We want a six-axis robot arm in our catalogue for small machine shops and test labs that load machines, assemble and inspect. They have one bench, nobody who programs robots full time, and a middling budget. We expect to sell about 400 a year. Price matters, but an arm that loses its accuracy costs us more than a dearer part does.

It carries 7 kg, gripper included, with the centre of that load up to 100 mm out from the tool flange and 75 mm to one side. The flange has to get at least 800 mm out from the base's axis, and the arm should also fold up enough to pick parts right beside its base. I want at least 300° of turn at the base, 150°/s on the three big axes and 250°/s on the wrist, and it should return to a point within 0.05 mm. Keep it under 40 kg so two people can lift it. It bolts to our pedestals, four M10 on a 160 mm square, and takes tools to ISO 9409-1-31.5-4-M5. It runs two shifts, indoors and dry, 5 to 40 °C.

Nothing may dangle outside the arm. The tool needs air at 4 bar for three double-acting grippers, one plain air line and at least eight 24 V signals. Our controller cabinet stands beside it and supplies a 320 V motor bus and 24 V, so leave that out. The arm must stay put when power fails, and know its pose after a month switched off, with no homing run. Put a stop button on the arm itself. If a bad program drives a joint past its travel at full speed, I don't want to scrap a casting. Customers must be able to change whatever wears without cutting a wire.

The designer's answer:

**What the stretched arm asks of each joint**

I start with the payload. Its centre may lie 100 mm beyond the flange and 75 mm aside. With the flange 80 mm from the wrist's centre, that is √(180² + 75²) = 195 mm from the point where the last three axes meet. I make the upper arm 365 mm and the forearm 405 mm, with the forearm's axis 90 mm above the elbow's. Stretched out, the wrist's centre is 365 + √(405² + 90²) = 780 mm from the shoulder axis J2. J2 stands 75 mm ahead of the base's axis, so the flange gets out to 75 + 780 + 80 = 935 mm.

At J2 the payload alone asks 7 × 9.81 × 0.975 = 67 N m. I estimate 60 to 70 N m more for the links, so 127 to 137 N m. A 500 W motor rated at 3000 rpm gives 1.59 N m, and 120:1 at about 75 % makes 142 N m. That is too little over to show, on an estimate, that it holds the arm. At J3 the payload asks 42 N m and the links about 15 to 20, against 71 N m from 200 W and 160:1. J4 and J5 each see 7 × 9.81 × 0.195 = 13.4 N m of payload, against 21 and 16. J6 sees 5.2 against 10.

J1 carries no weight, only inertia: about 13.5 kg m² at full stretch. Its peak of 430 N m gives 32 rad/s², so it reaches 175°/s in a tenth of a second.

Planetary gearboxes would be cheaper. But 3 arcminutes of play at 935 mm is 0.8 mm, sixteen times the allowed scatter. Every joint therefore gets a bought strain-wave reducer with its own crossed-roller output bearing. Every motor is an AC servo with an absolute encoder and a spring-applied brake.

**One arm beside the other**

A forked upper arm would be symmetrical and stiff. But the forearm is 154 mm wide over the bumps that hold its motors' ends, so a fork with two limbs of about 68 mm would be nearly 300 mm across. I put a single upper arm beside the shoulder and elbow instead. The elbow can then fold 169°, which brings the wrist's centre to 166 mm from J2. The price is an overhung load on the J2 and J3 bearings.

J2 and J3 have their motors in line with the reducers, because the wires can go round those joints. J1 and J4 need their middles for the wires. Their motors stand aside and drive hollow reducers by belt, 24:40 and 22:44.

For the wrist I first consider a motor at each axis. A 100 W motor with brake is 101 mm long, and the gap between the forearm's cheeks is 66 mm. Both motors therefore lie across the forearm, each with a 1:1 belt. J6's drive turns the corner through mitre gears. Their play comes before a 50:1 reducer: 0.1 mm at a 10 mm radius becomes 0.0002 rad at the tool, or 0.015 mm at 75 mm off the axis. J6's motor must also follow J5, which the controller has to handle.

**Castings, covers and joints between them**

The six links are hollow, curved and full of seats. Milled from solid, the upper arm would start as a block of about 20 kg. Die-casting tools don't pay at 400 a year. I choose sand castings in A356, heat treated to T6, with nominal walls of 5 to 7 mm, 1.5° of draft and 2.5 mm of stock on machined faces. Stress is low: J2's peak of 425 N m on the upper arm's hollow section, roughly 110 by 68 mm, gives around 10 MPa, where sand-cast A356-T6 bears about 60 in fatigue. Stiffness and pouring set the wall.

The covers are moulded ABS, 2.5 mm thick. The two forearm covers are one piece used twice, which saves a mould. Plates are laser cut. Those of the J4 to J6 motors are aluminium, to lead heat into the castings. Shafts are C45, turned and ground. Adapters and pulleys are turned from 6061.

A round seat centres each reducer, and a diamond pin beside it only sets the angle, so the two never fight. Friction carries the torque. At J1, eight M6 at 11 kN on an 84 mm circle hold 8 × 11 000 × 0.15 × 0.042 = 554 N m against 430. At J2, 20 kN under a bare M8 head would press the casting with about 290 MPa. A hardened 16 mm washer halves that, so the hub screws of J1 to J3 all stand on hardened washers.

**Wires and air through four moving joints**

One loom, made and tested on the bench, runs from the rear panel to the forearm. It twists over 500 mm of slack up to a grommet above J1, and passes a guide tube of 25 mm bore on the way. It rolls round J2 and J3 as a flat U tied at both ends. At J4 it twists over 210 mm and passes an 18 mm bore. Nothing has to go through J5 or J6, because the valves, signal socket and air ports sit in the forearm. The price is that the tool's own hoses and cable pass the wrist outside. Three double-solenoid valves feed six ports, and a seventh line runs straight through.

Every motor and encoder has a plug. The stop button stands on top of the forearm, and its two contacts drop motor power and brakes. A lithium cell in the base keeps the encoders counting at 0.3 mA. A month takes 0.22 Ah, a small part of an AA cell. The cell lies in a holder on a board behind the rear panel, and a capacitor bridges its change. Of what is soldered to that board, only the holder is drawn.

**The end of travel**

At full speed and load J1 carries ½ × 13.5 × 3.05² = 63 J. A rigid stop would put that into the castings. A lug under the shoulder meets a mild steel tongue, 12 mm thick and 22 mm wide, that is bolted into the base. The drive's peak puts 430 / 0.082 = 5.2 kN on it, about 22 mm above its root. That makes 6 × 5200 × 22 / (22 × 12²) = 217 MPa, against 235 for S235, without the root's notch. Whether it stays elastic must still be worked out, and the tongue thickened if not. A crash bends it, and it is replaced.

At J2 and J3 a metal dog on the reducer's case runs against blocks of hard polyurethane in the arm. The peak torques press these with about 25 MPa. All three stops are touched half a degree beyond the software limit.

**Building and servicing it**

The order is base, J1, J2's drive, upper arm, elbow with its two drives, forearm, then wrist; the harness is tied as each joint closes. The J2 and J3 motors come out from their own side without parting the joint. The brake comes out with the motor and the arm would fall, so the manual has it propped or slung before a motor's screws are loosened. Belts are tensioned by sliding the motors' mounts. J4's belt encircles the harness, so its change means unplugging the forearm, drawing the leads back through J4 and passing the belt over the plugs. J1's belt encircles it too, and is passed over the connectors once they are off the rear panel.

**Against the brief**

- Payload: not shown, with J2 at up to 137 of 142 N m by estimate. The links' moment must be worked out from the model, and J2 needs a stronger motor if that leaves too little. Heating over two shifts is to be tested.
- Reach: met, 935 mm. Folding: the joint limits allow 166 mm from J2; picks beside the base are to be tested.
- Base turn: met, 340°. Speeds: met, 175, 200 and 200°/s, and 300, 300 and 480°/s at the wrist. J3's motor is the fastest, at 200 / 6 × 160 = 5330 rpm, and its reducer takes 5600 in grease. The motors' order must name that speed.
- Return within 0.05 mm: to be tested, new and after long running.
- Mass: met by estimate, 36 kg with the harness. Motors and reducers are 16 kg of it.
- Pedestal and tool faces: met, with four 12 mm holes on a 160 mm square, and four M5 on 31.5 mm.
- Nothing outside the arm: met as far as the forearm, missed from there to the tool, whose hoses and signal cable run outside past J5 and J6. Taking them inside needs a hollow wrist, which would be wider and dearer. Does the buyer want that, or may they pass outside?
- Air and signals: met, with six valve ports, one plain line and ten signal wires.
- Holding without power: not shown. J2's brake must hold 137 / 120 = 1.1 N m at the motor, and its torque has yet to be specified. On the belted joints the brake sits behind the belt, so a broken belt frees the joint. A falling or swinging load can hurt someone, so the manual keeps people clear of it, and has it taken off before a belt is changed. A test must still show these belts' reserve over peak torque, and set when they are changed.
- Pose after a month: met, with 0.22 Ah from a cell of about 2.4. Stop button: met.
- Overrun: J1 to J3 are to be tested, the polyurethane by drop test. A crash may also slip a reducer's hub, which then needs a new pin and a new zero. Missed on the wrist axes, which have software limits only. J5 can drive the wrist into the forearm and J4 can tear the harness, so both need buffered stops, still to be sized. J5 must give up a few degrees to its buffer, because at full bend the wrist is only about 2 mm off the forearm. J4 turns 380°, more than a fixed stop allows, so its stop must trail along for part of the way; J6 has no casting to strike.
- Two shifts, 5 to 40 °C: to be tested, above all the harness's flexing life.
- Changing worn parts without cutting a wire: met, as motors, encoders, valves and button all unplug.
- Cost: not costed. The twelve drive units will dominate, and need quotes before release.

One more point is open: with J1 at peak torque and the arm at full reach, the J2 and J3 bearings exceed their running moment ratings, though by my estimate not their static ones. Their life under two shifts must be worked out before release. If it falls short, J1 must accelerate more gently at full reach, or the joints need larger bearings.

The model that follows has no stops at J4 and J5 yet. They hold up its release, as do the belt test, the quotes, and the open points on J2's motor and brake, J1's tongue and the bearings' life. The wrist's castings also wait for the buyer's answer on the hoses.

design.py (build123d, millimetres) builds the pieces and their assembly, and ends with product, the parts list, where each made piece names the folder of its shop programs. Its other words: bodies: what moves as one, the first standing still; joins: how the copies of a body hold; joints: a tree, each at 0 in the pose drawn; holds_by: the pair that keeps a setting, or hand, or load; stops: copies that meet at the end of a range; couples: gears, screws, belts and cables; cables: drawn only; order: each copy with the way it comes from, and how far; show: about six seconds of the product at work; stands: false if it is held, hung or bolted down; mounted: what a wall, door or bench holds; yearly: how many are made in a year; spec: the ratings, loads, sizes and flows of such a product; drives: what moves each axis; tools: tool points with their payload. Part 1 of 5:

FILE: design.py
"""Six-axis arm: six cast links, six servo motors with strain-wave reducers, moulded covers and an inside harness."""

import functools
import math
from collections import namedtuple
from itertools import accumulate

from build123d import *


# ---------------------------------------------------------------- axes and pose
J2_X, J2_Z = -75, 335  # the arm reaches toward -x
UPPER_ARM, ELBOW_OFFSET, FOREARM, FLANGE = 365, 90, 405, 80
LEAN, BEND = 32, 45  # upper arm back from upright, wrist down from the level forearm
AT_BASE = Location()
AT_ARM = Pos(J2_X, 0, J2_Z) * Rot(0, LEAN, 0)
AT_ELBOW = AT_ARM * Pos(0, 0, UPPER_ARM) * Rot(0, -LEAN, 0)
AT_FORK = AT_ELBOW * Pos(-FOREARM, 0, ELBOW_OFFSET)
AT_WRIST = AT_FORK * Rot(0, -BEND, 0)

STOCK, DRAFT, LEAD = 2.5, 1.5, 0.5  # machining stock and draft of the castings, lead-in of every seat
SEAM, COVER_WALL = 0.5, 2.5
PITCH = {3: 0.5, 4: 0.7, 5: 0.8, 6: 1, 8: 1.25, 16: 1}  # M16 is the fine thread of panel parts
CLEAR = {3: 3.4, 4: 4.5, 5: 5.5, 6: 6.6, 8: 9, 10: 12}
COUNTERBORE = {3: 6, 4: 8, 5: 9.5}
THIN, THICK = 1.52, 3.04  # steel sheet
UP = (Align.CENTER, Align.CENTER, Align.MIN)


# ---------------------------------------------------------------- planes and patterns
def top(z, x=0, y=0):
    """Looks up; its coordinates are x and y."""
    return Plane((x, y, z), (1, 0, 0), (0, 0, 1))


def under(z, x=0, y=0):
    """Looks down; its second coordinate is -y."""
    return Plane((x, y, z), (1, 0, 0), (0, 0, -1))


def near(y, x=0, z=0):
    """Looks toward -y; its coordinates are x and z."""
    return Plane((x, y, z), (1, 0, 0), (0, -1, 0))


def far(y, x=0, z=0):
    """Looks toward +y; its coordinates are x and -z."""
    return Plane((x, y, z), (1, 0, 0), (0, 1, 0))


def rear(x, y=0, z=0):
    """Looks toward +x; its coordinates are y and z."""
    return Plane((x, y, z), (0, 1, 0), (1, 0, 0))


def front(x, y=0, z=0):
    """Looks toward -x; its coordinates are y and -z."""
    return Plane((x, y, z), (0, 1, 0), (-1, 0, 0))


def polar(r, angle, centre=(0, 0)):
    return (centre[0] + r * math.cos(math.radians(angle)), centre[1] + r * math.sin(math.radians(angle)))


def radial(spot):
    """The place of a spot, with x pointing away from the origin."""
    return Pos(*spot) * Rot(0, 0, math.degrees(math.atan2(spot[1], spot[0])))


def bolt_circle(d, count, start=None):
    return [polar(d / 2, (180 / count if start is None else start) + 360 * k / count) for k in range(count)]


def corners(w, h, centre=(0, 0)):
    return [(centre[0] + i * w / 2, centre[1] + j * h / 2) for i, j in ((-1, -1), (1, -1), (1, 1), (-1, 1))]


def oblong(x0, x1, y0, y1, r=0):
    return [(x, y, r) for x, y in ((x0, y0), (x1, y0), (x1, y1), (x0, y1))]


def flipped(spots):
    """The same spots for the plane that looks the other way."""
    return [(u, -v) for u, v in spots]


# ---------------------------------------------------------------- sketches, revolves, extrusions and lofts
def sketch(outline):
    """A polygon; a third number at a corner is its radius."""
    with BuildSketch(mode=Mode.PRIVATE) as shape:
        Polygon(*[p[:2] for p in outline], align=None)
        for x, y, *radius in outline:
            if radius and radius[0]:
                fillet(shape.vertices().sort_by_distance((x, y, 0))[0], radius[0])
    face = shape.sketch.face()
    return face if face.normal_at().Z > 0 else -face


def revolved(profile, plane=Plane.XY, sweep=360):
    """A profile of (radius, height) turned about the plane's normal."""
    return plane.location * Solid.revolve(Plane.XZ.location * sketch(profile), sweep, Axis.Z)


def prism(outline, plane, depth, taper=0):
    """An outline drawn along the plane's normal; it narrows by the taper."""
    with BuildPart(mode=Mode.PRIVATE) as part:
        extrude(sketch(outline), depth, taper=taper)
    return plane.location * part.part.solid()


def post(plane, d, height, taper=0, at=(0, 0)):
    """A round boss or hole from the plane, outward or (negative) inward; it narrows by the taper."""
    tip = d / 2 - abs(height) * math.tan(math.radians(taper))
    return revolved([(0, 0), (d / 2, 0), (tip, height), (0, height)], plane.shift_origin(plane.from_local_coords(at)))


def stadium(y, x0, z0, z1, x1, flare=0):
    """A section across y with a round front and a square back, which is higher by the flare on both sides."""
    r = (z1 - z0) / 2
    ends = [Vector(x0 + r, y, z1), Vector(x1, y, z1 + flare), Vector(x1, y, z0 - flare), Vector(x0 + r, y, z0)]
    return Wire([*(Edge.make_line(a, b) for a, b in zip(ends, ends[1:])), Edge.make_three_point_arc(ends[3], (x0, y, z0 + r), ends[0])])


def eased(rows, count):
    """Rows at even steps, on curves that pass through the given rows and never overshoot them."""
    steps = [math.hypot(b[0] - a[0], max(abs(v - u) for u, v in zip(a[1:], b[1:]))) for a, b in zip(rows, rows[1:])]
    rates = [[(v - u) / h for u, v in zip(a, b)] for a, b, h in zip(rows, rows[1:], steps)]
    slopes = [rates[0], *([2 * p * q / (p + q) if p * q > 0 else 0 for p, q in zip(a, b)] for a, b in zip(rates, rates[1:])), rates[-1]]
    out = []
    for i in range(count):
        s, k = i * sum(steps) / (count - 1), 0
        while k < len(steps) - 1 and s > steps[k]:
            s, k = s - steps[k], k + 1
        t, h = s / steps[k], steps[k]
        blend = ((1 + 2 * t) * (1 - t) ** 2, t * t * (3 - 2 * t), t * (1 - t) ** 2 * h, t * t * (t - 1) * h)
        out.append([sum(w * v for w, v in zip(blend, column)) for column in zip(rows[k], rows[k + 1], slopes[k], slopes[k + 1])])
    return out


def lofted(section, rows, count=10):
    """A smooth solid through closed splines; section turns a row into the points of one."""
    loops = [[Vector(p) for p in section(*row)] for row in eased(rows, count)]
    guide = loops[count // 3]
    knots = [0, *accumulate((b - a).length for a, b in zip(guide, guide[1:] + guide[:1]))]
    return Solid.make_loft([Wire([Edge.make_spline(loop, periodic=True, parameters=knots)]) for loop in loops])


def inset(outline, by):
    """An anticlockwise outline moved inward."""
    out = []
    for a, b, c in zip(outline[-1:] + outline[:-1], outline, outline[1:] + outline[:1]):
        way = ((Vector(b) - Vector(a)).normalized() + (Vector(c) - Vector(b)).normalized()).normalized()
        out.append((b[0] - way.Y * by, b[1] + way.X * by))
    return out


# ---------------------------------------------------------------- machined features; each plane is the finished face, and looks at the tool
class Facing(namedtuple("Facing", "what plane d inner over spots", defaults=(0, STOCK + 1, [(0, 0)]))):
    """A round face: all that stands up to `over` above it goes. `inner` is the hole already in its middle."""

    def solids(self):
        return [post(self.plane, self.d, self.over, at=spot) for spot in self.spots]


class Pad(namedtuple("Pad", "what plane w h r over", defaults=(STOCK + 1,))):
    """An oblong face or pocket with round corners."""

    def solids(self):
        return [prism(oblong(-self.w / 2, self.w / 2, -self.h / 2, self.h / 2, self.r), self.plane, self.over)]


class Seat(namedtuple("Seat", "what plane d depth inner fit", defaults=(0, True))):
    """A bore with a lead-in, finished H7 if it is a fit."""

    def solids(self):
        r = self.d / 2
        return [revolved([(0, 1), (r + LEAD, 1), (r + LEAD, 0), (r, -LEAD), (r, -self.depth), (0, -self.depth)], self.plane)]


class Keyway(Pad):
    """The round-ended pocket in a shaft that a parallel key is pressed into."""

    def solids(self):
        with BuildPart(mode=Mode.PRIVATE) as pocket:
            with BuildSketch():
                SlotOverall(self.h, self.w, 90)
            extrude(amount=self.over)
        return [self.plane.location * pocket.part.solid()]


class Slots(namedtuple("Slots", "what plane spots w travel depth")):
    """Blind slots that point at the plane's origin: each fits a pin across, and leaves it `travel` along the radius."""

    def solids(self):
        with BuildPart(mode=Mode.PRIVATE) as slot:
            with BuildSketch(Plane.XY.offset(-LEAD)) as outline:
                SlotCenterToCenter(self.travel, self.w)
            extrude(outline.sketch, LEAD - self.depth)
            extrude(outline.sketch, 2 * LEAD, taper=-45)
        return [self.plane.location * radial(spot) * slot.part.solid() for spot in self.spots]


class Groove(namedtuple("Groove", "what plane inner outer depth start end beyond")):
    """A channel between two radii. Each end is a flat that lies `beyond` the radius at its angle; the cutter leaves its radius in the corners."""

    cutter = 12.7

    def track(self, radius):
        """Four points on the way of the cutter's centre at this radius."""
        more = math.degrees(math.asin((self.beyond - self.cutter / 2) / radius))
        return [polar(radius, self.start - more + (self.end - self.start + 2 * more) * k / 3) for k in range(4)]

    def outline(self):
        inside, outside = self.track(self.inner + self.cutter / 2), self.track(self.outer - self.cutter / 2)
        with BuildSketch(mode=Mode.PRIVATE) as channel:
            with BuildLine():
                ThreePointArc(outside[0], outside[1], outside[3])
                Line(outside[3], inside[3])
                ThreePointArc(inside[3], inside[1], inside[0])
                Line(inside[0], outside[0])
            make_face()
            offset(amount=self.cutter / 2)
        return channel.face()

    def solids(self):
        return [self.plane.location * Solid.extrude(Pos(0, 0, -self.depth) * self.outline(), (0, 0, self.depth + 1))]


class Gland(namedtuple("Gland", "what plane d w depth", defaults=(2, 1.2))):
    """An O-ring's groove in a spigot; as it stands, it squeezes a 1.5 mm cord by a fifth."""

    def solids(self):
        return [revolved(oblong(self.d / 2 - self.depth, self.d / 2 + 1, -self.w / 2, self.w / 2), self.plane)]


class Spotface(namedtuple("Spotface", "what plane d high way")):
    """A bolt's seat that is cut from the side, and so runs out along the angle `way`."""

    def solids(self):
        with BuildPart(mode=Mode.PRIVATE) as slot:
            with BuildSketch():
                SlotCenterPoint(polar(self.d / 2, self.way), (0, 0), self.d)
            extrude(amount=self.high)
        return [self.plane.location * slot.part.solid()]


class Centre(namedtuple("Centre", "what plane depth")):
    """The 60 degree centre hole that a slender shaft is turned on."""

    def solids(self):
        return [revolved([(0, 0), (self.depth * math.tan(math.radians(30)), 0), (0, -self.depth)], self.plane)]


class Holes(namedtuple("Holes", "what plane spots d depth kind through jig", defaults=("drill", False, False))):
    """Drilled, tapped, reamed or flat-bottomed holes; those beyond the mill's reach are drilled in a jig."""

    @property
    def drill(self):
        return round({"tap": self.d - PITCH.get(self.d, 0), "ream": self.d - 0.2}.get(self.kind, self.d), 1)

    @property
    def drilled(self):
        return self.depth + {"tap": 3 * PITCH.get(self.d, 0), "ream": not self.jig}.get(self.kind, 0)

    def solids(self):
        r, core = self.d / 2, self.drill / 2
        if self.through or self.kind == "flat":
            floor = [(r, -self.depth - self.through), (0, -self.depth - self.through)]
        else:
            floor = [*dict.fromkeys([(r, -self.depth), (core, -self.depth), (core, -self.drilled)]), (0, -self.drilled - 0.6 * core)]
        hole = revolved([(0, 0.5), (r, 0.5), *floor])
        return [self.plane.location * Pos(*spot) * hole for spot in self.spots]


def zero_mark(joint, point, way):
    """One of two dimples that face each other across a joint's seam in the mastering pose, which is the pose as drawn."""
    return Holes(f"{joint} zero mark", Plane(point, z_dir=way), [(0, 0)], 3, 0.5, jig=True)


def machine(cuts):
    """Takes the features out of the part that is being built."""
    for cut in cuts:
        add(cut.solids(), mode=Mode.SUBTRACT, clean=False)


# ---------------------------------------------------------------- sizes of the bought drives
# A motor's flange is tapped, or has plain holes for screws that are driven along the corners of its body.
Motor = namedtuple("Motor", "watts side length pilot circle screw screws shaft reach tapped grams")
MOTOR_500 = Motor(500, 60, 124, 50, 70, 5, 4, 14, 30, False, 1850)
MOTOR_400 = Motor(400, 60, 118, 50, 70, 5, 4, 14, 30, True, 1700)
MOTOR_200 = Motor(200, 60, 101, 50, 70, 5, 4, 14, 30, False, 1300)
MOTOR_100 = Motor(100, 40, 101, 30, 46, 4, 2, 8, 25, True, 650)
PILOT_HIGH = {60: 3, 40: 2.5}  # of a motor, by its frame
Plug = namedtuple("Plug", "body nose aside")  # width, length and height of body and nose; how far off a motor's middle it sits
POWER_PLUG, SIGNAL_PLUG = Plug((12, 18, 8), (9, 14, 4), 5.5), Plug((10, 12, 7), (7, 8, 3), -6.5)
FLAT = 0.5  # depth of the flat that drives a wave generator
SLIP, WIDE_SLIP = 0.02, 0.07  # what comes off a spigot for a slip fit, and off one of 100 mm
TIGHT, WIDE_TIGHT = 0.01, 0.02  # what comes off the seat of a small bearing, and off that of a large one (N7) or of a pressed pin
JOURNAL = 0.005  # what a ground journal has over its bearing's bore (k5)


class Key(namedtuple("Key", "wide long sunk rise")):
    """A square parallel key, DIN 6885 A: it is sunk so deep in its shaft, and the hub's keyway rises so far over the bore."""

    def way(self, d, z):
        return Keyway("keyway", rear(d / 2 - self.sunk, 0, z), self.wide - TIGHT, self.long - TIGHT, (self.wide - TIGHT) / 2, self.sunk + 0.5)

    def broached(self, bore, z0, z1):
        return prism(oblong(0, bore / 2 + self.rise, -(self.wide + SLIP) / 2, (self.wide + SLIP) / 2), top(z0), z1 - z0)


# Every pulley and mitre gear is keyed, and bonded with retaining compound so that reversing torque cannot fret it; a set screw opposite the key holds its place.
# Servo motors with an 8 mm shaft are sold with a 3 mm key, and the wrist's shafts take the same pulley
J1_MOTOR_KEY, MOTOR_KEY, HUB_KEY, GEAR_KEY = Key(5, 20, 3, 2.3), Key(3, 14, 1.8, 1.4), Key(3, 8, 1.8, 1.4), Key(2, 8, 1.2, 1)
MOTOR_KEYWAYS = {motor: key.way(motor.shaft, motor.reach - 2 - key.long / 2) for motor, key in ((MOTOR_400, J1_MOTOR_KEY), (MOTOR_100, MOTOR_KEY))}

# z = 0 is the mounting face of the case's flange, the hub's face is at z = length, the case ends `clear` short of it, and the pilot stands `back` behind.
Gear = namedtuple("Gear", "size ratio flange thick circle screw count pilot back body length clear hub hub_thick hub_bore hub_circle hub_screw hub_count cavity grams")
J1_GEAR = Gear(32, 100, 142, 14, 130, 6, 8, 100, 3, 116, 50, 4, 100, 18, 44.4, 84, 6, 8, 80, 3100)
J2_GEAR = Gear(32, 120, 138, 12, 125, 6, 8, 90, 3, 113, 58, 4, 80, 20, 16, 60, 8, 8, 76, 3200)
J3_GEAR = Gear(25, 160, 107, 10, 96, 5, 8, 82, 3, 86, 44, 4, 63, 16, 16, 46, 6, 8, 60, 1500)
J4_GEAR = Gear(17, 50, 80, 10, 70, 4, 6, 56, 3, 62, 36, 4, 56, 12, 30.4, 42, 4, 6, 44, 750)
J5_GEAR = Gear(17, 100, 78, 10, 70, 3, 6, 0, 0, 62, 17.5, 1, 56, 8, 36, 46, 3, 6, 42, 420)
J6_GEAR = Gear(17, 50, 62, 13, 54, 3, 6, 46, 9, 62, 14, 1, 44, 9, 16, 31.5, 3, 6, 40, 270)
SPIGOT, DOWEL, HUB_PIN_OUT, CASE_PIN_OUT = 3, 5, 2.5, 2  # depth of a pilot recess, and a hub's pin; the pins stand out less, so that the pilot enters first
DIAMOND_LAND, DIAMOND_UNDER, DIAMOND_FLANK = 1, 0.03, 30  # a diamond pin's head: the width of its two lands, what they are under the shank, and the angle of its flats
ADAPTER, ADAPTER_SPIGOT, O_RING, SMALL_O_RING = 12, 4, 2, 1.5
J2_SEAT, J3_SEAT = ADAPTER, ADAPTER + ADAPTER_SPIGOT  # from the reducer's flange back to the motor's

Drive = namedtuple("Drive", "pitch small large belt width")  # HTD pitch, teeth of both pulleys, the belt's length and width
J1_BELT, J4_BELT, WRIST_BELT = Drive(5, 24, 40, 275, 9), Drive(3, 22, 44, 171, 6), Drive(3, 20, 20, 336, 6)
WRIST_BELT_RISE = 10  # from the wrist's centre up to the J5 motor


def motor_bolts(motor):
    return bolt_circle(motor.circle, motor.screws, 45)


def case_bolts(gear):
    return bolt_circle(gear.circle, gear.count)


def case_dowel(gear):
    return [(gear.circle / 2, 0)]


def case_pin(gear):
    return min(gear.screw, 4)


def hub_bolts(gear):
    """Those of J5 keep clear of the belt's strands; those of J6 lie between the tool's holes, alike on both sides."""
    if gear is J6_GEAR:
        return [polar(gear.hub_circle / 2, side + angle) for side in (0, 180) for angle in (-22.5, 22.5, 90)]
    return bolt_circle(gear.hub_circle, gear.hub_count, -WRIST_BELT_RISE if gear is J5_GEAR else None)


def hub_dowel(gear):
    return [polar(gear.hub_circle / 2, 150 - WRIST_BELT_RISE if gear is J5_GEAR else 0)]


def hub_pin(gear):
    return {J4_GEAR: 4, J5_GEAR: 3}.get(gear, DOWEL)


def case_pin_hole(joint, gear, plane):
    return Holes(f"{joint} case dowel", plane, case_dowel(gear), case_pin(gear) - WIDE_TIGHT, 6, "ream", jig=True)


def adapter_pin_hole(joint, gear, plane):
    return Holes(f"{joint} case dowel", plane, case_dowel(gear), case_pin(gear) + SLIP, CASE_PIN_OUT + 1, "ream", jig=True)


def centres(drive):
    """The distance between the shafts that the belt's length gives."""
    span = drive.belt - drive.pitch * (drive.small + drive.large) / 2
    step = drive.pitch * (drive.large - drive.small) / math.pi
    return round((span + math.sqrt(span**2 - 2 * step**2)) / 4, 1)


# ---------------------------------------------------------------- what all covers share
COVER_SEAT, COVER_WELL, COVER_BOSS, COVER_THREAD = 6, 7.6, 10.6, 8  # a screw's seat above the rim, its well, its boss, its thread in the link


def wells(rim, spots, high):
    """The screws' wells and holes in a cover; they widen outward."""
    lean = math.tan(math.radians(DRAFT))
    well = revolved([(0, -1), (CLEAR[3] / 2, -1), (CLEAR[3] / 2 + 0.1, COVER_SEAT), (COVER_WELL / 2, COVER_SEAT), (COVER_WELL / 2 + high * lean, COVER_SEAT + high), (0, COVER_SEAT + high)])
    return [rim.location * Pos(*spot) * well for spot in spots]


def bosses(rim, spots, high):
    return [post(rim.offset(-2), COVER_BOSS, high + 8, -DRAFT, spot) for spot in spots]


def shell(outside, room):
    with BuildPart() as cover:
        add(outside)
        add(room, mode=Mode.SUBTRACT)
    return cover.part


# ---------------------------------------------------------------- base
FOOT, FOOT_HIGH, FOOT_CORNER, FOOT_RELIEF = 200, 18, 26, 90
FOOT_HOLES, BOLT_SEATS, BOLT_SEAT, BOLT_SEAT_Z = 160, 166, 35, 15  # four M10 holding-down bolts on a 160 square
LOCATING_PINS = [(-60, -90), (60, 90)]
BARREL, BASE_RIM, BASE_TOP, BASE_WALL = 198, 211, 203, 7
BOX_X, BOX_WIDE, BOX_LOW, BOX_HIGH, BOX_BLEND = 139, 120, 6, 123, 6
LUG_X = -102  # the zero mark of J1, on base and shoulder
PANEL_Z, PANEL_OPENING, PANEL_HOLES = 64, (90, 86), (98, 94)
DECK_LOW, DECK_TOP, DECK_BORE = 168, 183, 70
HATCH, HATCH_SEAT, HATCH_DEEP, HATCH_BOLTS = 170, 190, 6, bolt_circle(180, 4)  # opening in the underside
J1_POST_Z, J1_POST_X, J1_POST_Y = 134, -44, 47  # the J1 motor hangs on two posts
J1_POSTS = corners(16, 2 * J1_POST_Y, (J1_POST_X, 0))
J1_RANGE, OVERRUN = 170, 0.5  # the stops of J1 to J3 are first touched this far beyond the controller's limits
TONGUE_X, TONGUE_WIDE, TONGUE_THICK, TONGUE_HIGH, TONGUE_ROOT = 82, 22, 12, 40, 4
TONGUE_FOOT, TONGUE_FOOT_HIGH, TONGUE_SCREWS, TONGUE_THREAD = 60, 14, [(0, -19), (0, 19)], 18
TONGUE_SEAT = top(DECK_LOW + 4, TONGUE_X)
CLAMP_REACH, CLAMP_HIGH, CLAMP_FOOT = 12, 21, 1.5  # from the middle of the harness in a saddle to its screw, and to its seat
SHELF_Z, BASE_CLAMP, BASE_EARTH = 66, (20, 64), (1, 66)  # the harness and the earth wire are fixed under a shelf in the barrel
J1_HUB_Z = DECK_TOP - SPIGOT
PANEL = rear(BOX_X, 0, PANEL_Z)


@functools.cache
def base_skin():
    r, half = BARREL / 2, FOOT / 2
    with BuildPart() as skin:
        add(revolved([(0, -STOCK), (r, -STOCK), (r, 170, 90), (BASE_RIM / 2, BASE_TOP + STOCK), (0, BASE_TOP + STOCK + 4)]))
        with BuildPart() as box:
            extrude(near(0).location * sketch(oblong(40, BOX_X + STOCK + 1.5, BOX_LOW - 1, BOX_HIGH + 1)), BOX_WIDE / 2, both=True, taper=DRAFT)
            fillet([edge for edge in box.edges() if abs(edge.center().Y) > BOX_WIDE / 2 - 1 and abs(edge.tangent_at().X) > 0.9], 8)
        fillet([edge for edge in skin.edges(Select.NEW) if edge.center().X < r + 1], BOX_BLEND)
        with BuildPart():
            extrude(near(0).location * sketch(oblong(-half - 0.5, half + 0.5, -STOCK - 2, FOOT_HIGH)), half + 1, both=True, taper=1)
            add(revolved([(0, 8), (r + 14, 8), (r + 14, FOOT_HIGH - 3), (r, FOOT_HIGH + 1, 7), (r, 40), (0, 40)]))
            add(prism(oblong(-half - 0.2, half + 0.2, -half, half, FOOT_CORNER), top(-10), 60), mode=Mode.INTERSECT)
        add(revolved([(0, 184), (3, 185), (7.5, 196), (8.5, BASE_TOP + 2), (0, BASE_TOP + 2.5)], top(0, LUG_X)))
    return skin.part


@functools.cache
def base_room():
    r, bore = BARREL / 2 - BASE_WALL, DECK_BORE / 2 - STOCK
    wide, high = (size - 2 * STOCK for size in PANEL_OPENING)
    ring = J1_GEAR.hub / 2 + 6
    with BuildPart() as room:
        add(revolved([(0, -35), (HATCH / 2, -35), (HATCH / 2, 14), (r, 22, 6), (r, DECK_LOW, 6), (ring, DECK_LOW), (ring - 6, DECK_LOW - STOCK), (bore, DECK_LOW - STOCK), (bore, DECK_TOP - 1),
                      (ring - 10, DECK_TOP - 1), (ring - 7, DECK_TOP + STOCK), (ring, DECK_TOP + STOCK), (ring + 7, DECK_LOW + 10, 4), (r + 1, DECK_LOW + 10, 6), (r + 5, BASE_TOP), (r + 5, BASE_TOP + 35), (0, BASE_TOP + 35)]))
        add(prism(oblong(-BOX_WIDE / 2 + 6, BOX_WIDE / 2 - 6, BOX_LOW + 12, BOX_HIGH - 6, 6), rear(60), BOX_X - 70))
        add(prism(oblong(-wide / 2, wide / 2, -high / 2, high / 2, 6), rear(100, 0, PANEL_Z), 75))
        for y in (-J1_POST_Y, J1_POST_Y):
            add(prism(oblong(J1_POST_X - 14, J1_POST_X + 14, y - 6, y + 6, 5.9), top(J1_POST_Z - STOCK), DECK_LOW - J1_POST_Z + 5), mode=Mode.SUBTRACT)
        add(prism(oblong(-TONGUE_WIDE / 2 + 1, TONGUE_WIDE, -TONGUE_FOOT / 2 + 1, TONGUE_FOOT / 2 - 1, 9), TONGUE_SEAT, -TONGUE_THREAD), mode=Mode.SUBTRACT)
        add(prism(oblong(-8, 40, 56, r + 4, 5), top(SHELF_Z - STOCK), 9), mode=Mode.SUBTRACT)
    return room.part


BASE_CUTS = [
    Pad("foot", under(0), FOOT + 30, FOOT + 30, 12, 6),
    Pad("relief between the pads", under(2), FOOT_RELIEF, FOOT + 30, 10, 2),
    Pad("relief between the pads", under(2), FOOT + 30, FOOT_RELIEF, 10, 2),
    Facing("seat of the bottom plate", under(HATCH_DEEP), HATCH_SEAT, HATCH, HATCH_DEEP),
    *(Pad("motor post", under(J1_POST_Z, J1_POST_X, y), 34, 20, 9.9) for y in (-J1_POST_Y, J1_POST_Y)),
    Facing("underside of the deck", under(DECK_LOW), 97, DECK_BORE - 2 * STOCK),
    Pad("shelf", under(SHELF_Z, 16, 63.5), 52, 23, 10),
    Holes("holding-down bolts", under(0), corners(FOOT_HOLES, FOOT_HOLES), CLEAR[10], FOOT_HIGH + 2, through=True),
    Holes("locating pins", under(0), LOCATING_PINS, 6, 8, "ream"),
    Holes("bottom plate", under(HATCH_DEEP), HATCH_BOLTS, 4, 8, "tap"),
    Holes("motor plate", under(J1_POST_Z), J1_POSTS, 5, 13, "tap", jig=True),
    Holes("harness clamp and earth", under(SHELF_Z), flipped([polar(CLAMP_REACH, 0, BASE_CLAMP), BASE_EARTH]), 4, 9 - STOCK, "tap", True, True),
    Facing("rim", top(BASE_TOP), BASE_RIM + 20, BARREL - 10, 8),
    Facing("deck", top(DECK_TOP), J1_GEAR.hub + 24, DECK_BORE),
    Seat("J1 hub", top(DECK_TOP), J1_GEAR.hub, SPIGOT, DECK_BORE - 2 * STOCK),
    Seat("way of the J1 pulley", top(J1_HUB_Z), DECK_BORE, J1_HUB_Z - DECK_LOW + 1, DECK_BORE - 2 * STOCK, False),
    *(Spotface("holding-down bolt", top(BOLT_SEAT_Z, *spot), BOLT_SEAT, 8, 225 + 90 * k) for k, spot in enumerate(corners(BOLT_SEATS, BOLT_SEATS))),  # open toward the corner
    Pad("pocket of the J1 stop", TONGUE_SEAT, TONGUE_WIDE + 0.1, TONGUE_FOOT + 0.1, TONGUE_WIDE / 2 - 0.05, 24),
    Holes("J1 stop", TONGUE_SEAT, TONGUE_SCREWS, 8, TONGUE_THREAD, "tap", True),
    Holes("J1 hub screws", top(J1_HUB_Z), hub_bolts(J1_GEAR), CLEAR[6], J1_HUB_Z - DECK_LOW, through=True),
    Holes("J1 dowel", top(J1_HUB_Z), hub_dowel(J1_GEAR), DOWEL - WIDE_TIGHT, 7.5, "ream"),
    Pad("seat of the panel", PANEL, BOX_WIDE + 24, BOX_HIGH + 20, 10, 6),
    Pad("opening behind the panel", PANEL.offset(-10), *PANEL_OPENING, 6.4, 10),
    Holes("panel", PANEL, corners(*PANEL_HOLES), 4, 8, "tap"),
]


def make_base():
    with BuildPart() as base:
        add(base_skin())
        add(base_room(), mode=Mode.SUBTRACT)
        machine(BASE_CUTS)
    return base.part


# ---------------------------------------------------------------- shoulder
SKIRT_Z, SKIRT_BORE, LEDGE_Z, SHOULDER_WALL = BASE_TOP + 1, 200, 243, 5.5
DRUM_R, DRUM_END_R, DRUM_NEAR, CAP_Y, CAP_END = 76, 70.5, -75, 90, 110
DRUM_BLEND, LEDGE_EDGE, CAP_SEAT = 16, 3, 158  # radii between drum and neck and on the ledge; the flat that the cap lies on
J1_FLANGE_Z, FLOOR_Z = J1_HUB_Z + J1_GEAR.length, 243
J2_FLANGE_Y, J2_WEB, J2_PILOT, J2_CHAMBER = -30, 12, 100, 140
J2_WEB_Y, J2_HUB_Y = J2_FLANGE_Y + ADAPTER, J2_FLANGE_Y - J2_GEAR.length
CAP_RIM, CAP_SCREWS = far(CAP_Y, J2_X, J2_Z), bolt_circle(116, 3, -90)
OVAL, OVAL_SCREWS, OVAL_TURN = (48, 25), [(-15, 0), (15, 0)], 11
OVAL_SEAT = Plane(Rot(0, 0, OVAL_TURN) * near(-106.5, 0, 225).location)
INDEX_SEAT = near(-104.5, 0, 208.5)
STOP_LUG_R, STOP_LUG_TURN, STOP_LUG_HIGH = J1_GEAR.flange / 2 + 3, 180 - J1_RANGE - OVERRUN, 9  # the lug's inner end, the angle of each flank, and how high that is machined
LEDGE_ENDS = ((-57, 52), (27, 20))  # x and slope where the ledge falls away, so that the arm is still clear when J2's buffers are fully squeezed; the front is a plain notch
SHOULDER_EARTH, SHOULDER_WAY = polar(59, -30), 27  # under the cap; the hole in the floor
MARK_WAY = Vector(math.sin(math.radians(LEAN)), 0, math.cos(math.radians(LEAN)))  # up the upper arm
# z, front, back, half width toward -y and toward +y, fullness
NECK = [(201, -107, 107, 107, 107, 2), (222, -109, 109, 109, 109, 2), (240, -109, 109, 109, 107, 2), (256, -112, 106, 106, 101, 2.1), (272, -122, 97, 103, 92, 2.3),
        (292, -133, 76, 101, 83, 2.6), (320, -138, 48, 100, 77, 3), (350, -132, 23, 100, 72, 3), (384, -112, -22, 100, 64, 3)]


def neck(z, x0, x1, near_half, far_half, n):
    """A section of the neck; the far half meets the near one at its widest."""
    points = []
    for k in range(24):
        c, s = polar(1, 15 * k + 172.5)
        r = (abs(c) ** n + abs(s) ** n) ** (-1 / n)
        points.append(((x0 + x1) / 2 + (x1 - x0) / 2 * r * c * (1 - 0.04 * (n - 2) * abs(s)), (far_half if s > 0 else near_half) * r * s, z))
    return points


def drum_profile(wall=0):
    """Radius and y of the drum's mantle up to the cap's rounded end."""
    return [(DRUM_R - wall, 0, 60), (DRUM_END_R - wall, CAP_END - wall, 17 - wall), (0, CAP_END - wall)]


def beside_the_arm(y, z):
    """What the upper arm sweeps: all beyond y and above the ledge."""
    (x0, fall0), (x1, fall1) = LEDGE_ENDS
    start, end = polar(-180, fall0, (x0, z)), polar(140, -fall1, (x1, z))
    return prism([start, (x0, z, 12), (x1, z, 30), end, (end[0], 450), (start[0], 450)], near(y), 60, -3)


@functools.cache
def shoulder_skin():
    with BuildPart() as skin:
        add(lofted(neck, NECK, 12))
        add(revolved([(0, -125), (DRUM_R - 2, -125), drum_profile()[0], (DRUM_END_R - 1, CAP_END + 20), (0, CAP_END + 20)], Plane(far(0, J2_X, J2_Z).location * Rot(0, 0, -90))))
        fillet(skin.edges(Select.NEW), DRUM_BLEND)
        add(beside_the_arm(DRUM_NEAR + SEAM, LEDGE_Z + SEAM * math.tan(math.radians(3))), mode=Mode.SUBTRACT)
        fillet([edge for edge in skin.edges(Select.NEW) if edge.center().Y < DRUM_NEAR - 1], LEDGE_EDGE)
        add(post(near(DRUM_NEAR + 1, J2_X, J2_Z), 2 * DRUM_R - 3, STOCK + 1, DRAFT))
        add(post(CAP_RIM.offset(STOCK), CAP_SEAT - 2 * STOCK, 45, -DRAFT), mode=Mode.SUBTRACT)
        add(revolved([(0, SKIRT_Z - 2), (9, SKIRT_Z - 2), (7.5, 222, 20), (2, 236), (0, 236)], top(0, LUG_X - 1)))
    return skin.part


@functools.cache
def shoulder_room():
    w, r = SHOULDER_WALL, J2_CHAMBER / 2 - 1.5
    rows = [(max(z, FLOOR_Z), x0 + w, x1 - w * lean, a - w, b - w * 1.1, n) for (z, x0, x1, a, b, n), lean in zip(NECK[2:], (1, 1.1, 1.4, 1.5, 1.4, 1.4, 1.6))]
    with BuildPart() as room:
        add(lofted(neck, rows, 11))
        split(bisect_by=far(DRUM_NEAR + w))
        add(revolved([(0, DRUM_NEAR - 40), (r, DRUM_NEAR - 40), (r, 0), (DRUM_END_R - 4.5, CAP_Y - 10, 3), (52, CAP_Y - 8), (52, CAP_Y + 35), (0, CAP_Y + 35)], far(0, J2_X, J2_Z)))
        with BuildPart(mode=Mode.SUBTRACT):
            add(post(far(J2_WEB_Y - STOCK, J2_X, J2_Z), 2 * DRUM_R - 6, J2_WEB + STOCK))
            add(prism(oblong(-150, -30, FLOOR_Z - 5, J2_Z - 20), near(J2_WEB_Y + J2_WEB - 1), J2_WEB - 3))
            add(post(far(J2_WEB_Y - 5, J2_X, J2_Z), J2_PILOT - 2 * STOCK, 30), mode=Mode.SUBTRACT)
    return room.part


@functools.cache
def skirt_room():
    ring = J1_GEAR.flange / 2 + 2
    with BuildPart() as room:
        add(revolved([(0, SKIRT_Z - 35), (SKIRT_BORE / 2, SKIRT_Z - 35), (SKIRT_BORE / 2 + 1, J1_FLANGE_Z + 4, 6), (ring + 6, J1_FLANGE_Z + 4), (ring, J1_FLANGE_Z - STOCK), (44, J1_FLANGE_Z - STOCK), (40, J1_FLANGE_Z + 1), (0, J1_FLANGE_Z + 1)]))
        add(prism([(-110, -15), (-STOP_LUG_R, -8.5, 3), (-STOP_LUG_R, 8.5, 3), (-110, 15)], top(SKIRT_Z - 2), 35), mode=Mode.SUBTRACT)
        add(beside_the_arm(DRUM_NEAR + SHOULDER_WALL, LEDGE_Z - SHOULDER_WALL - 3), mode=Mode.SUBTRACT)
    return room.part


SHOULDER_CUTS = [
    Facing("skirt", under(SKIRT_Z), 236, 146, 4),
    Facing("seat of the J1 reducer", under(J1_FLANGE_Z), J1_GEAR.flange + 4, 80),
    Seat("J1 pilot", under(J1_FLANGE_Z), J1_GEAR.pilot, SPIGOT),
    Seat("way of the harness", under(J1_FLANGE_Z + SPIGOT), SHOULDER_WAY, FLOOR_Z - J1_FLANGE_Z - 2, 0, False),
    Holes("J1 case screws", under(J1_FLANGE_Z), case_bolts(J1_GEAR), 6, FLOOR_Z - J1_FLANGE_Z, "tap", True),
    *(Groove("flank of the J1 stop's lug", under(SKIRT_Z), STOP_LUG_R - 9, SKIRT_BORE / 2 - 0.5, STOP_LUG_HIGH, start, start + 5, TONGUE_THICK / 2) for start in (175 - STOP_LUG_TURN, 180 + STOP_LUG_TURN)),
    case_pin_hole("J1", J1_GEAR, under(J1_FLANGE_Z)),
    Facing("rim of the drum", near(DRUM_NEAR, J2_X, J2_Z), 2 * DRUM_R + 4, J2_CHAMBER - 4),
    Facing("chamber and web", near(J2_WEB_Y, J2_X, J2_Z), J2_CHAMBER, J2_PILOT - 2 * STOCK, J2_WEB_Y - DRUM_NEAR + 1),
    Seat("J2 adapter", near(J2_WEB_Y, J2_X, J2_Z), J2_PILOT, J2_WEB + 1, J2_PILOT - 2 * STOCK),
    Holes("J2 case screws", near(J2_WEB_Y, J2_X, J2_Z), case_bolts(J2_GEAR), 6, J2_WEB, "tap", True, True),
    adapter_pin_hole("J2", J2_GEAR, near(J2_WEB_Y, J2_X, J2_Z)),
    zero_mark("J2", Vector(J2_X, DRUM_NEAR + 4, J2_Z) + MARK_WAY * (DRUM_R - 1), MARK_WAY),
    Facing("seat of the index screw", INDEX_SEAT, 7, over=2.5),
    Holes("index screw", INDEX_SEAT, [(0, 0)], 3, 7, "tap", True),
    Facing("seat of the cap", CAP_RIM, CAP_SEAT, 104, 12),
    Holes("cap", CAP_RIM, CAP_SCREWS, 3, COVER_THREAD, "tap"),
    Holes("earth", CAP_RIM, [SHOULDER_EARTH], 4, 9, "tap", True),
    Pad("seat of the oval plate", OVAL_SEAT, OVAL[0] + 1, OVAL[1] + 1, OVAL[1] / 2 + 0.4, 4),
    Holes("oval plate", OVAL_SEAT, OVAL_SCREWS, 4, 8, "tap", True),
]


def make_shoulder():
    with BuildPart() as shoulder:
        add(shoulder_skin())
        add(skirt_room(), mode=Mode.SUBTRACT)
        machine(SHOULDER_CUTS)
        add(shoulder_room(), mode=Mode.SUBTRACT)
    return shoulder.part


def shoulder_cap_bodies():
    """The cap's outside, and the room in it."""
    with BuildPart() as outside:
        add(revolved([(0, -60), (DRUM_R, -60), *drum_profile()], far(0, J2_X, J2_Z)))
        split(bisect_by=CAP_RIM)
        add(wells(CAP_RIM, CAP_SCREWS, 20), mode=Mode.SUBTRACT)
    with BuildPart() as room:
        add(revolved([(0, -60), (DRUM_R - COVER_WALL, -60), *drum_profile(COVER_WALL)], far(0, J2_X, J2_Z)))
        split(bisect_by=CAP_RIM.offset(-1))
        add(bosses(CAP_RIM, CAP_SCREWS, 20), mode=Mode.SUBTRACT)
    return outside.part, room.part


def make_shoulder_cap():
    return shell(*shoulder_cap_bodies())


# ---------------------------------------------------------------- upper arm; z runs from J2 to J3
ARM_WALL, ARM_WEB, ARM_EDGE = 5.5, 8, 7
ARM_J2_Y, ARM_J3_Y = DRUM_NEAR - 1, -60  # its faces toward shoulder and elbow
STATIONS = (45, 95, 160, 225, 280, 325)
# y, radius round J2, half widths of the front at the stations, and radius round J3.
# Last, the half widths of the back at the second to fourth station, where it is hollow to clear the shoulder's ledge
ARM = [(-54, 72, 65, 57, 56, 56, 59, 64, 68, 51, 43.5, 53), (-84, 76, 70, 64, 63, 63, 64, 69, 72, 56.5, 48.5, 60), (-108, 75, 69, 63, 61, 60, 61, 65, 68, 55.5, 47.5, 57.5),
       (-130, 73, 66, 59, 54, 52, 51, 54, 57, 54, 46, 52), (-152, 68, 61, 51, 44, 40, 38, 39, 41, 51, 42, 40), (-168, 61, 53, 42, 35, 31, 28, 27, 28, 42, 35, 31), (-180, 52, 45, 34, 28, 24, 21, 19, 19, 34, 28, 24)]
ARM_FACE = [(-173, -100), (-175, -40), (-173, 10), (-162, 75), (-146, 150), (-137, 230), (-136, 320), (-136, 460)]  # y and z of the outer face
LOWER_RIM, LOWER_R, LOWER_SCREWS = near(-153, 13, -12), 97, [(-57, 70), (15, 89), (4, -45)]
UPPER_RIM, UPPER_R, UPPER_SCREWS = near(-127, 3, 385), 83, [(-36, -58), (31, -67), (7, 28)]
DISH_R, DISH_DEEP, DISH_END = 43, 2.5, 50
STUDS, STUD_Y = [(-49, 224), (49, 224)], -130
STUD_BOSS, STUD_BOSS_DEEP = 24, 24  # inside the arm, round a stud's seat and behind its thread
J3_FLANGE_Y = -42
J3_HUB_Y = J3_FLANGE_Y - J3_GEAR.length
# The cups that reach in to the reducers' hubs
Cup = namedtuple("Cup", "gear z hub_y floor rim_y disc neck bore face_y opening")
J2_CUP = Cup(J2_GEAR, 0, J2_HUB_Y, 17, LOWER_RIM.origin.Y, 45, 46, 37.5, ARM_J2_Y, 68.5)
J3_CUP = Cup(J3_GEAR, UPPER_ARM, J3_HUB_Y, 15, UPPER_RIM.origin.Y, 42.5, 36, 30, ARM_J3_Y, 64.5)
J2_WASHER_SEAT = 16.5  # sunk down the cup's wall to its floor, for an ISO 7089 M8 washer
J2_RANGE, J3_RANGE = (-135 - LEAN, 100 - LEAN), (90 + LEAN - 169, 90 + LEAN + 119)
# End stops: a dowelled dog on the reducer's case runs in a channel round the cup. At each end a buffer of hard polyurethane lies against a lug, square to the blow.
# J2: peak torque gives 8.5 kN, or 25 MPa; a crash at full speed and load (68 J) squeezes the buffer by 30 %, or 8 degrees, at 17 kN.
# J3: 5 kN, or 25 MPa; a crash (22 J) squeezes it by 32 %, or 5 degrees, at 11 kN. The castings are still clear of each other then
# A stop: the dog's place; the buffers' outer radius, length and thickness; the angle from the dog's middle to that of the buffer it touches; the lug's cast ear (y of its back, half angle); where in the cup the dog touches
Stop = namedtuple("Stop", "cup angle outer buffer thick turn ear ends")
J2_DOG_ANGLE = -45
J2_STOP = Stop(J2_CUP, J2_DOG_ANGLE, 57, 24, 25, 36.5, (-118, 41), (-J2_DOG_ANGLE - LEAN - J2_RANGE[1] - OVERRUN, -J2_DOG_ANGLE - LEAN - J2_RANGE[0] + OVERRUN))
J3_STOP = Stop(J3_CUP, 0, 51, 12, 12, 16.5, (-95, 16), (-LEAN + J3_RANGE[0] - OVERRUN, -LEAN + J3_RANGE[1] + OVERRUN))
BUFFER_SUNK, BUFFER_PIN, BUFFER_PIN_IN = 0.5, (4, 18), 6.5  # how far a buffer lies under the cup's end; its pin, and how deep that is in the cup
# Harness clamps: x and z of the loop, and the way from it to its screw
LOWER_CLAMP, UPPER_CLAMP = ((-22, 58), 230), ((-10, 316), 145)
ARM_EARTH = (6, 66)  # under the lower cover


def arm(y, r2, *rest):
    widths, r3, hollow = rest[:6], rest[6], rest[7:]
    fore, back = ([*(polar(r2, a) for a in (-67.5, -45, -22.5, 0)), *zip(side, STATIONS), *(polar(r3, a, (0, UPPER_ARM)) for a in (0, 22.5, 45, 67.5))] for side in (widths, (widths[0], *hollow, *widths[4:])))
    return [(x, y, z) for x, z in [*back[6:], (0, UPPER_ARM + r3), *((-x, z) for x, z in fore[::-1]), (0, -r2), *back[:6]]]


def arm_rows(wall):
    """The rows of the outside, moved in by a wall that is measured square to the slope."""
    pairs = [(ARM[max(k - 1, 0)], ARM[min(k + 1, len(ARM) - 1)]) for k in range(len(ARM))]
    return [(row[0], *(row[i] - wall * math.hypot(1, (b[i] - a[i]) / (b[0] - a[0])) for i in range(1, len(row)))) for row, (a, b) in zip(ARM, pairs)]


@functools.cache
def arm_body(wall=0):
    """The arm with its covers on; with a wall, the room inside them."""
    face = [(y + wall, z) for y, z in ARM_FACE]
    with BuildPart() as body:
        add(lofted(arm, arm_rows(wall), 7))
        with BuildSketch(rear(-100)) as side:
            with BuildLine():
                Spline(*face)
                Polyline(face[-1], (ARM_J3_Y + STOCK, 460), (ARM_J3_Y + STOCK, 300))
                Spline((ARM_J3_Y + STOCK, 300), (ARM_J2_Y - 1, 205), (ARM_J2_Y - 1, 120), (ARM_J2_Y + STOCK, 60), tangents=[(0, -1)] * 4)
                Polyline((ARM_J2_Y + STOCK, 60), (ARM_J2_Y + STOCK, -100), face[0])
            make_face()
        extrude(side.sketch, 200, dir=(1, 0, 0), mode=Mode.INTERSECT)
    return body.part


def cup_recess(cup):
    return post(far(cup.rim_y - 30, 0, cup.z), 2 * cup.bore + 4, cup.hub_y - cup.floor - STOCK - cup.rim_y + 30, DRAFT)


@functools.cache
def arm_skin():
    with BuildPart() as skin:
        add(arm_body())
        fillet(skin.faces().sort_by(Axis.Y)[0].edges(), ARM_EDGE)
        inner = [edge for edge in skin.edges() if edge.center().Y > ARM_J2_Y - 2]
        fillet([edge for edge in inner if abs(edge.center().Z - UPPER_ARM / 2) + abs(edge.center().X) > 150 or abs(edge.center().X) > 55], 4)
        for rim, r in ((LOWER_RIM, LOWER_R), (UPPER_RIM, UPPER_R)):
            add(post(rim.offset(STOCK), 2 * (r - STOCK), 30, -DRAFT), mode=Mode.SUBTRACT)
        add([cup_recess(J2_CUP), cup_recess(J3_CUP)], mode=Mode.SUBTRACT)
        add([post(near(STUD_Y + 18), 16, 19.5, DRAFT, spot) for spot in STUDS])
    return skin.part

@functools.cache
def arm_room():
    w, low, high = ARM_WALL, J2_CUP.rim_y + ARM_WEB, J3_CUP.rim_y + ARM_WEB
    side = [(low, -100), (low, 125, 40), (-140, 150, 200), (-131, 225, 200), (-130, 288, 4), (high, 296, 4), (high, 460), (ARM_J3_Y - w, 460), (ARM_J3_Y - w, 290, 60), (ARM_J2_Y - w - 1, 220, 60), (ARM_J2_Y - w - 1, -100)]
    with BuildPart() as room:
        add(lofted(arm, arm_rows(w), 7))
        add(prism(side, rear(-100), 200), mode=Mode.INTERSECT)
        for stop in (J2_STOP, J3_STOP):
            cup, (back, half) = stop.cup, stop.ear
            end, floor = cup.hub_y + SPIGOT + STOCK, cup.hub_y - cup.floor
            add(post(far(-88, 0, cup.z), 2 * (cup.opening - 2), 62))
            add(revolved([(0, end), (cup.disc, end), (cup.disc, floor + 2, 2), (cup.neck, floor - 6, 4), (cup.neck + 1, cup.rim_y), (0, cup.rim_y)], far(0, 0, cup.z)), mode=Mode.SUBTRACT)
            ear = [(cup.disc - 4, end), (stop.outer, end), (stop.outer, back, 3), (cup.disc - 4, back)]
            add(revolved(ear, Plane(far(0, 0, cup.z).location * Rot(0, 0, sum(stop.ends) / 2 + 180 - half)), 2 * half), mode=Mode.SUBTRACT)
        add([post(near(STUD_Y + STUD_BOSS_DEEP), STUD_BOSS, STUD_BOSS_DEEP + 10, 0, spot) for spot in STUDS], mode=Mode.SUBTRACT)
    return room.part


def channel(joint, stop):
    cup, (first, last) = stop.cup, stop.ends
    return Groove(f"{joint} stop", far(cup.hub_y + SPIGOT, 0, cup.z), cup.gear.hub / 2 + 2, stop.outer + Groove.cutter / 2, stop.thick + BUFFER_SUNK, first - stop.turn, last + stop.turn, stop.buffer / 2)


def buffer_pin(stop):
    """Where the pin stands in a buffer: close to its tail, which looks along y."""
    return (channel("", stop).inner + 5, stop.buffer / 2 - 6)


def buffer_places(stop):
    """The two buffers on the channel's floor; one is turned over."""
    way = channel("", stop)
    floor = way.plane.offset(-way.depth).location
    return [floor * Rot(0, 0, way.start) * Pos(0, 0, stop.thick) * Rot(180, 0, 0), floor * Rot(0, 0, way.end)]


def buffer_pin_holes(joint, stop):
    way, (x, y) = channel(joint, stop), buffer_pin(stop)
    spots = [polar(y, angle + side, polar(x, angle)) for angle, side in ((way.start, -90), (way.end, 90))]
    return Holes(f"{joint} buffer pins", way.plane.offset(-way.depth), spots, BUFFER_PIN[0] - WIDE_TIGHT, BUFFER_PIN_IN, "ream", jig=True)


def cup_cuts(joint, stop):
    cup = stop.cup
    end, hub, floor = (far(y, 0, cup.z) for y in (cup.hub_y + SPIGOT, cup.hub_y, cup.hub_y - cup.floor))
    return [
        Seat(f"smooth rim round the {joint} harness loop", far(cup.face_y, 0, cup.z), 2 * cup.opening, ARM_WALL + 2, 2 * (cup.opening - 2), False),
        Facing(f"end of the {joint} cup", end, 2 * stop.outer + 6),
        Seat(f"{joint} hub", end, cup.gear.hub, SPIGOT),
        channel(joint, stop),
        buffer_pin_holes(joint, stop),
        Holes(f"{joint} hub screws", hub, hub_bolts(cup.gear), CLEAR[cup.gear.hub_screw], cup.floor + STOCK, through=True),
        Holes(f"way to the {joint} hub cap and shaft screw", hub, [(0, 0)], cup.gear.hub_bore + 4, cup.floor + STOCK, through=True),
        Holes(f"{joint} dowel", hub, hub_dowel(cup.gear), DOWEL - WIDE_TIGHT, 7.5, "ream"),
        Facing(f"floor of the {joint} cup", floor.reverse(), 2 * cup.bore - 1),
    ]


def clamp_cuts(rim, clamp):
    loop, way = clamp
    face = near(rim.origin.Y)
    return [Facing("hand hole for the harness", near(rim.origin.Y + ARM_WEB + 2, *polar(-4, way, loop)), 22, over=ARM_WEB + 2), Holes("harness clamp", face, [polar(CLAMP_REACH, way, loop)], 4, ARM_WEB, "tap", True)]


ARM_CUTS = [
    Pad("face toward the shoulder", far(ARM_J2_Y, 0, 10), 170, 200, 10, 4),
    Pad("face toward the elbow", far(ARM_J3_Y, 0, UPPER_ARM - 12), 170, 196, 10, 4),
    *cup_cuts("J2", J2_STOP),
    *cup_cuts("J3", J3_STOP),
    Holes("seats of the J2 hub washers", near(J2_CUP.rim_y), hub_bolts(J2_GEAR), J2_WASHER_SEAT, J2_CUP.hub_y - J2_CUP.floor - J2_CUP.rim_y, "flat"),
    zero_mark("J2", (0, ARM_J2_Y, DRUM_R + 4), (0, 1, 0)),
    zero_mark("J3", (0, ARM_J3_Y, UPPER_ARM - DRUM_R), (0, 1, 0)),
    Facing("seat of the lower cover", LOWER_RIM, 2 * LOWER_R, 0, 20),
    Facing("seat of the upper cover", UPPER_RIM, 2 * UPPER_R, 0, 12),
    *clamp_cuts(LOWER_RIM, LOWER_CLAMP),
    *clamp_cuts(UPPER_RIM, UPPER_CLAMP),
    Holes("earth", near(LOWER_RIM.origin.Y), [ARM_EARTH], 4, ARM_WEB, "tap", True),
    Holes("lower cover", LOWER_RIM, LOWER_SCREWS, 3, COVER_THREAD, "tap", True, True),
    Holes("upper cover", UPPER_RIM, UPPER_SCREWS, 3, COVER_THREAD, "tap", True, True),
    Holes("seats of the studs", near(STUD_Y - 9), STUDS, 16, 9, "flat"),
    Holes("studs", near(STUD_Y), STUDS, 8, 14, "tap"),
]


def make_upper_arm():
    with BuildPart() as link:
        add(arm_skin())
        add(arm_room(), mode=Mode.SUBTRACT)
        machine(ARM_CUTS)
    return link.part


def dish(wall):
    """The shallow U in the lower cover, which runs out up the arm."""
    deep, shallow = Vector(0, ARM_FACE[1][0] + DISH_DEEP + wall, -DISH_R), Vector(0, -167 + wall, DISH_END)
    up = (shallow - deep).normalized()
    floor = Plane(deep + up * DISH_R, (1, 0, 0), (0, -up.Z, up.Y))
    r = DISH_R - 4 + wall / 4
    with BuildPart() as hollow:
        add(revolved([(0, 0), (r, 0), (r + 16, 8), (0, 8)], floor))
        split(bisect_by=Plane(floor.origin, z_dir=-up))
        add(prism([(-r, 0), (r, 0), (r + 16, 8), (-r - 16, 8)], Plane(floor.origin, (-1, 0, 0), up), 70))
    return hollow.part


def arm_cover_bodies(rim, r, screws, end, dished):
    """A cover's outside, and the room in it: what lies over its round seat."""
    with BuildPart() as outside:
        add(arm_body())
        split(bisect_by=end, keep=Keep.BOTTOM)
        fillet([edge for edge in outside.faces().sort_by(Axis.Y)[0].edges() if end.to_local_coords(edge.center()).Z < -1], ARM_EDGE)
        add(post(rim, 2 * (r - SEAM), 30, DRAFT), mode=Mode.INTERSECT)
        add(wells(rim, screws, 20) + [dish(0)] * dished, mode=Mode.SUBTRACT)
    with BuildPart() as room:
        add(post(rim.offset(-1), 2 * (r - SEAM - COVER_WALL), 30, DRAFT))
        add(arm_body(COVER_WALL), mode=Mode.INTERSECT)
        add(bosses(rim, screws, 20) + [dish(COVER_WALL)] * dished, mode=Mode.SUBTRACT)
    return outside.part, room.part


def lower_cover_bodies():
    return arm_cover_bodies(LOWER_RIM, LOWER_R, LOWER_SCREWS, top(100), True)


def upper_cover_bodies():
    return arm_cover_bodies(UPPER_RIM, UPPER_R, UPPER_SCREWS, under(280), False)


def make_lower_arm_cover():
    return shell(*lower_cover_bodies())


def make_upper_arm_cover():
    return shell(*upper_cover_bodies())


# ---------------------------------------------------------------- elbow housing; its origin is on J3
FORK_BACK = 180  # from the wrist's centre to the forearm's back
J4_GAP, ELBOW_WALL, ELBOW_HALF, ELBOW_PARTING, KEEL_Y, BOSS_R = 1.5, 5, 54, -38, -44, 71
ELBOW_FRONT = FORK_BACK - FOREARM + J4_GAP
ELBOW = [(-275, 90), (-268, 55), (-248, 39), (-220, 37), (-190, 37), (-160, 32), (-125, 13), (-85, -15), (-48, -48), (-15, -64), (22, -62), (52, -40), (66, -3), (55, 38),
         (34, 72), (17, 98), (-6, 120), (-50, 140), (-110, 147), (-170, 145), (-220, 143), (-248, 141), (-268, 125)]
ELBOW_ROWS = [(-54, 17), (-53, 11.5), (-50, 6), (-45, 2), (ELBOW_PARTING, 0), (0, 0.8), (36, 1.7), (45, 4), (50, 8), (53, 13), (54, 18)]  # y, and how far inside that outline
ELBOW_RIM, ELBOW_COVER_X, ELBOW_SCREWS = far(40), -176, flipped([(-164, 131), (-164, 49), (-70, -14), (-40, 129), (22, 72)])  # the cover is on the far side
RIM_BOSS, RIM_BOSS_DEEP, RIM_BOSS_RUNS = 15, 16, (-20, 20)  # the two front bosses of the cover's screws run on, up and down, into the wall
POT_R, POT_END = 62, 106
J3_WEB_Y, J3_WEB, J3_PILOT, J3_CHAMBER = J3_FLANGE_Y + ADAPTER, 9, 84, 132
J4_HUB_X = FORK_BACK - SPIGOT - FOREARM
J4_FLANGE_X, J4_WALL = J4_HUB_X + J4_GEAR.length, 11
J4_MOTOR_X, J4_MOTOR_Z = -142, ELBOW_OFFSET - centres(J4_BELT)
J4_FOOT_Y, J4_FEET = -30, [(-117, 88), (-117, 112)]  # bosses of the J4 motor's bracket
CLAMP_Y, ELBOW_CLAMP, ELBOW_EARTH = -40, (-24, 88), (-62, 106)  # bosses of the clamp that ends the J3 loop, and of the earth screw
ELBOW_BOSSES = [polar(CLAMP_REACH, 180, ELBOW_CLAMP), ELBOW_EARTH]
# An M8 eyebolt here lifts the robot upright in its transport pose: J2 -20, J3 -25 from the pose as drawn. A set screw plugs the thread
EYE_TILT = 45
EYE_SEAT = Plane((5, -18, 108.5), (0, 1, 0), Vector(0, 0, 1).rotate(Axis.Y, EYE_TILT))
TOP_PLATE, TOP_SEAT = 54, top(144.5, -112)


def elbow_section(y, by):
    return [(x, y, z) for x, z in inset(ELBOW, by)]


def under_the_beam(y, z):
    """The step on the near side, below which the keel is narrower."""
    return prism([(y, z, 5), (y - 20, z + 12), (y - 20, -100), (y, -100)], rear(-300), 300)


@functools.cache
def elbow_skin():
    with BuildPart() as skin:
        add(lofted(elbow_section, ELBOW_ROWS, 20))
        add(prism([(-300, -60), (ELBOW_FRONT - STOCK - 1.2, -60), (ELBOW_FRONT - STOCK - 1.7, ELBOW_PARTING), (ELBOW_FRONT - STOCK, 60), (-300, 60)], top(0), 160), mode=Mode.SUBTRACT)
        add(prism(oblong(ELBOW_COVER_X + STOCK, 100, -180, 100), ELBOW_RIM.offset(STOCK), 20, -DRAFT), mode=Mode.SUBTRACT)
        add(under_the_beam(KEEL_Y, 38), mode=Mode.SUBTRACT)
        add(revolved([(0, ARM_J3_Y - 1.5), (BOSS_R, ARM_J3_Y - 1.5), (BOSS_R + 1.5, -36, 50), (58, 25), (0, 25)], far(0)))
    return skin.part


@functools.cache
def elbow_room():
    w = ELBOW_WALL
    rows = [(w - ELBOW_HALF, 18), (w - 53, 13), (-45, 8), (-37, w), (0, w + 0.8), (45, w + 2.4), (80, w + 3.5)]
    with BuildPart() as room:
        add(lofted(elbow_section, rows, 18))
        split(bisect_by=rear(J4_FLANGE_X + J4_WALL))
        add(prism(oblong(-200, ELBOW_COVER_X + 7, -180, 0), far(35), 60), mode=Mode.SUBTRACT)
        add(under_the_beam(KEEL_Y + w, 42), mode=Mode.SUBTRACT)
        add(revolved([(0, -95), (J3_CHAMBER / 2 - 1.5, -95), (J3_CHAMBER / 2 - 1.5, J3_WEB_Y - STOCK), (0, J3_WEB_Y - STOCK)], far(0)))
        with BuildPart(mode=Mode.SUBTRACT):
            add(prism([polar(75, 10), polar(54, 15), *(polar(56, a) for a in range(35, 150, 18)), (-90, 20), (-90, -80), (80, -80)], near(J3_WEB_Y + J3_WEB), J3_WEB + STOCK))
            add(post(far(J3_WEB_Y - 5), J3_PILOT - 2 * STOCK, 30), mode=Mode.SUBTRACT)
        add(revolved([(0, 0), (J4_GEAR.pilot / 2 - STOCK, 0), (J4_GEAR.pilot / 2 - STOCK, J4_WALL + STOCK + 5), (J4_GEAR.flange / 2 - 1, J4_WALL + STOCK + 5), (J4_GEAR.flange / 2 - 1, 44), (0, 44)], front(J4_FLANGE_X + J4_WALL + 5, 0, ELBOW_OFFSET)))
        add([post(near(J4_FOOT_Y + STOCK), 13, 25, -3, spot) for spot in J4_FEET], mode=Mode.SUBTRACT)
        add([post(near(CLAMP_Y + STOCK), 13, 15, -3, spot) for spot in ELBOW_BOSSES], mode=Mode.SUBTRACT)
        add(post(EYE_SEAT, 18, -14, 3), mode=Mode.SUBTRACT)
        add([post(ELBOW_RIM.offset(STOCK), RIM_BOSS, -RIM_BOSS_DEEP, 0, spot) for spot in ELBOW_SCREWS[2:]], mode=Mode.SUBTRACT)
        with BuildSketch(ELBOW_RIM.offset(STOCK)):
            for (x, v), run in zip(ELBOW_SCREWS, RIM_BOSS_RUNS):
                SlotCenterPoint((x, v + run / 2), (x, v), RIM_BOSS)
        extrude(amount=-RIM_BOSS_DEEP, mode=Mode.SUBTRACT)
    return room.part
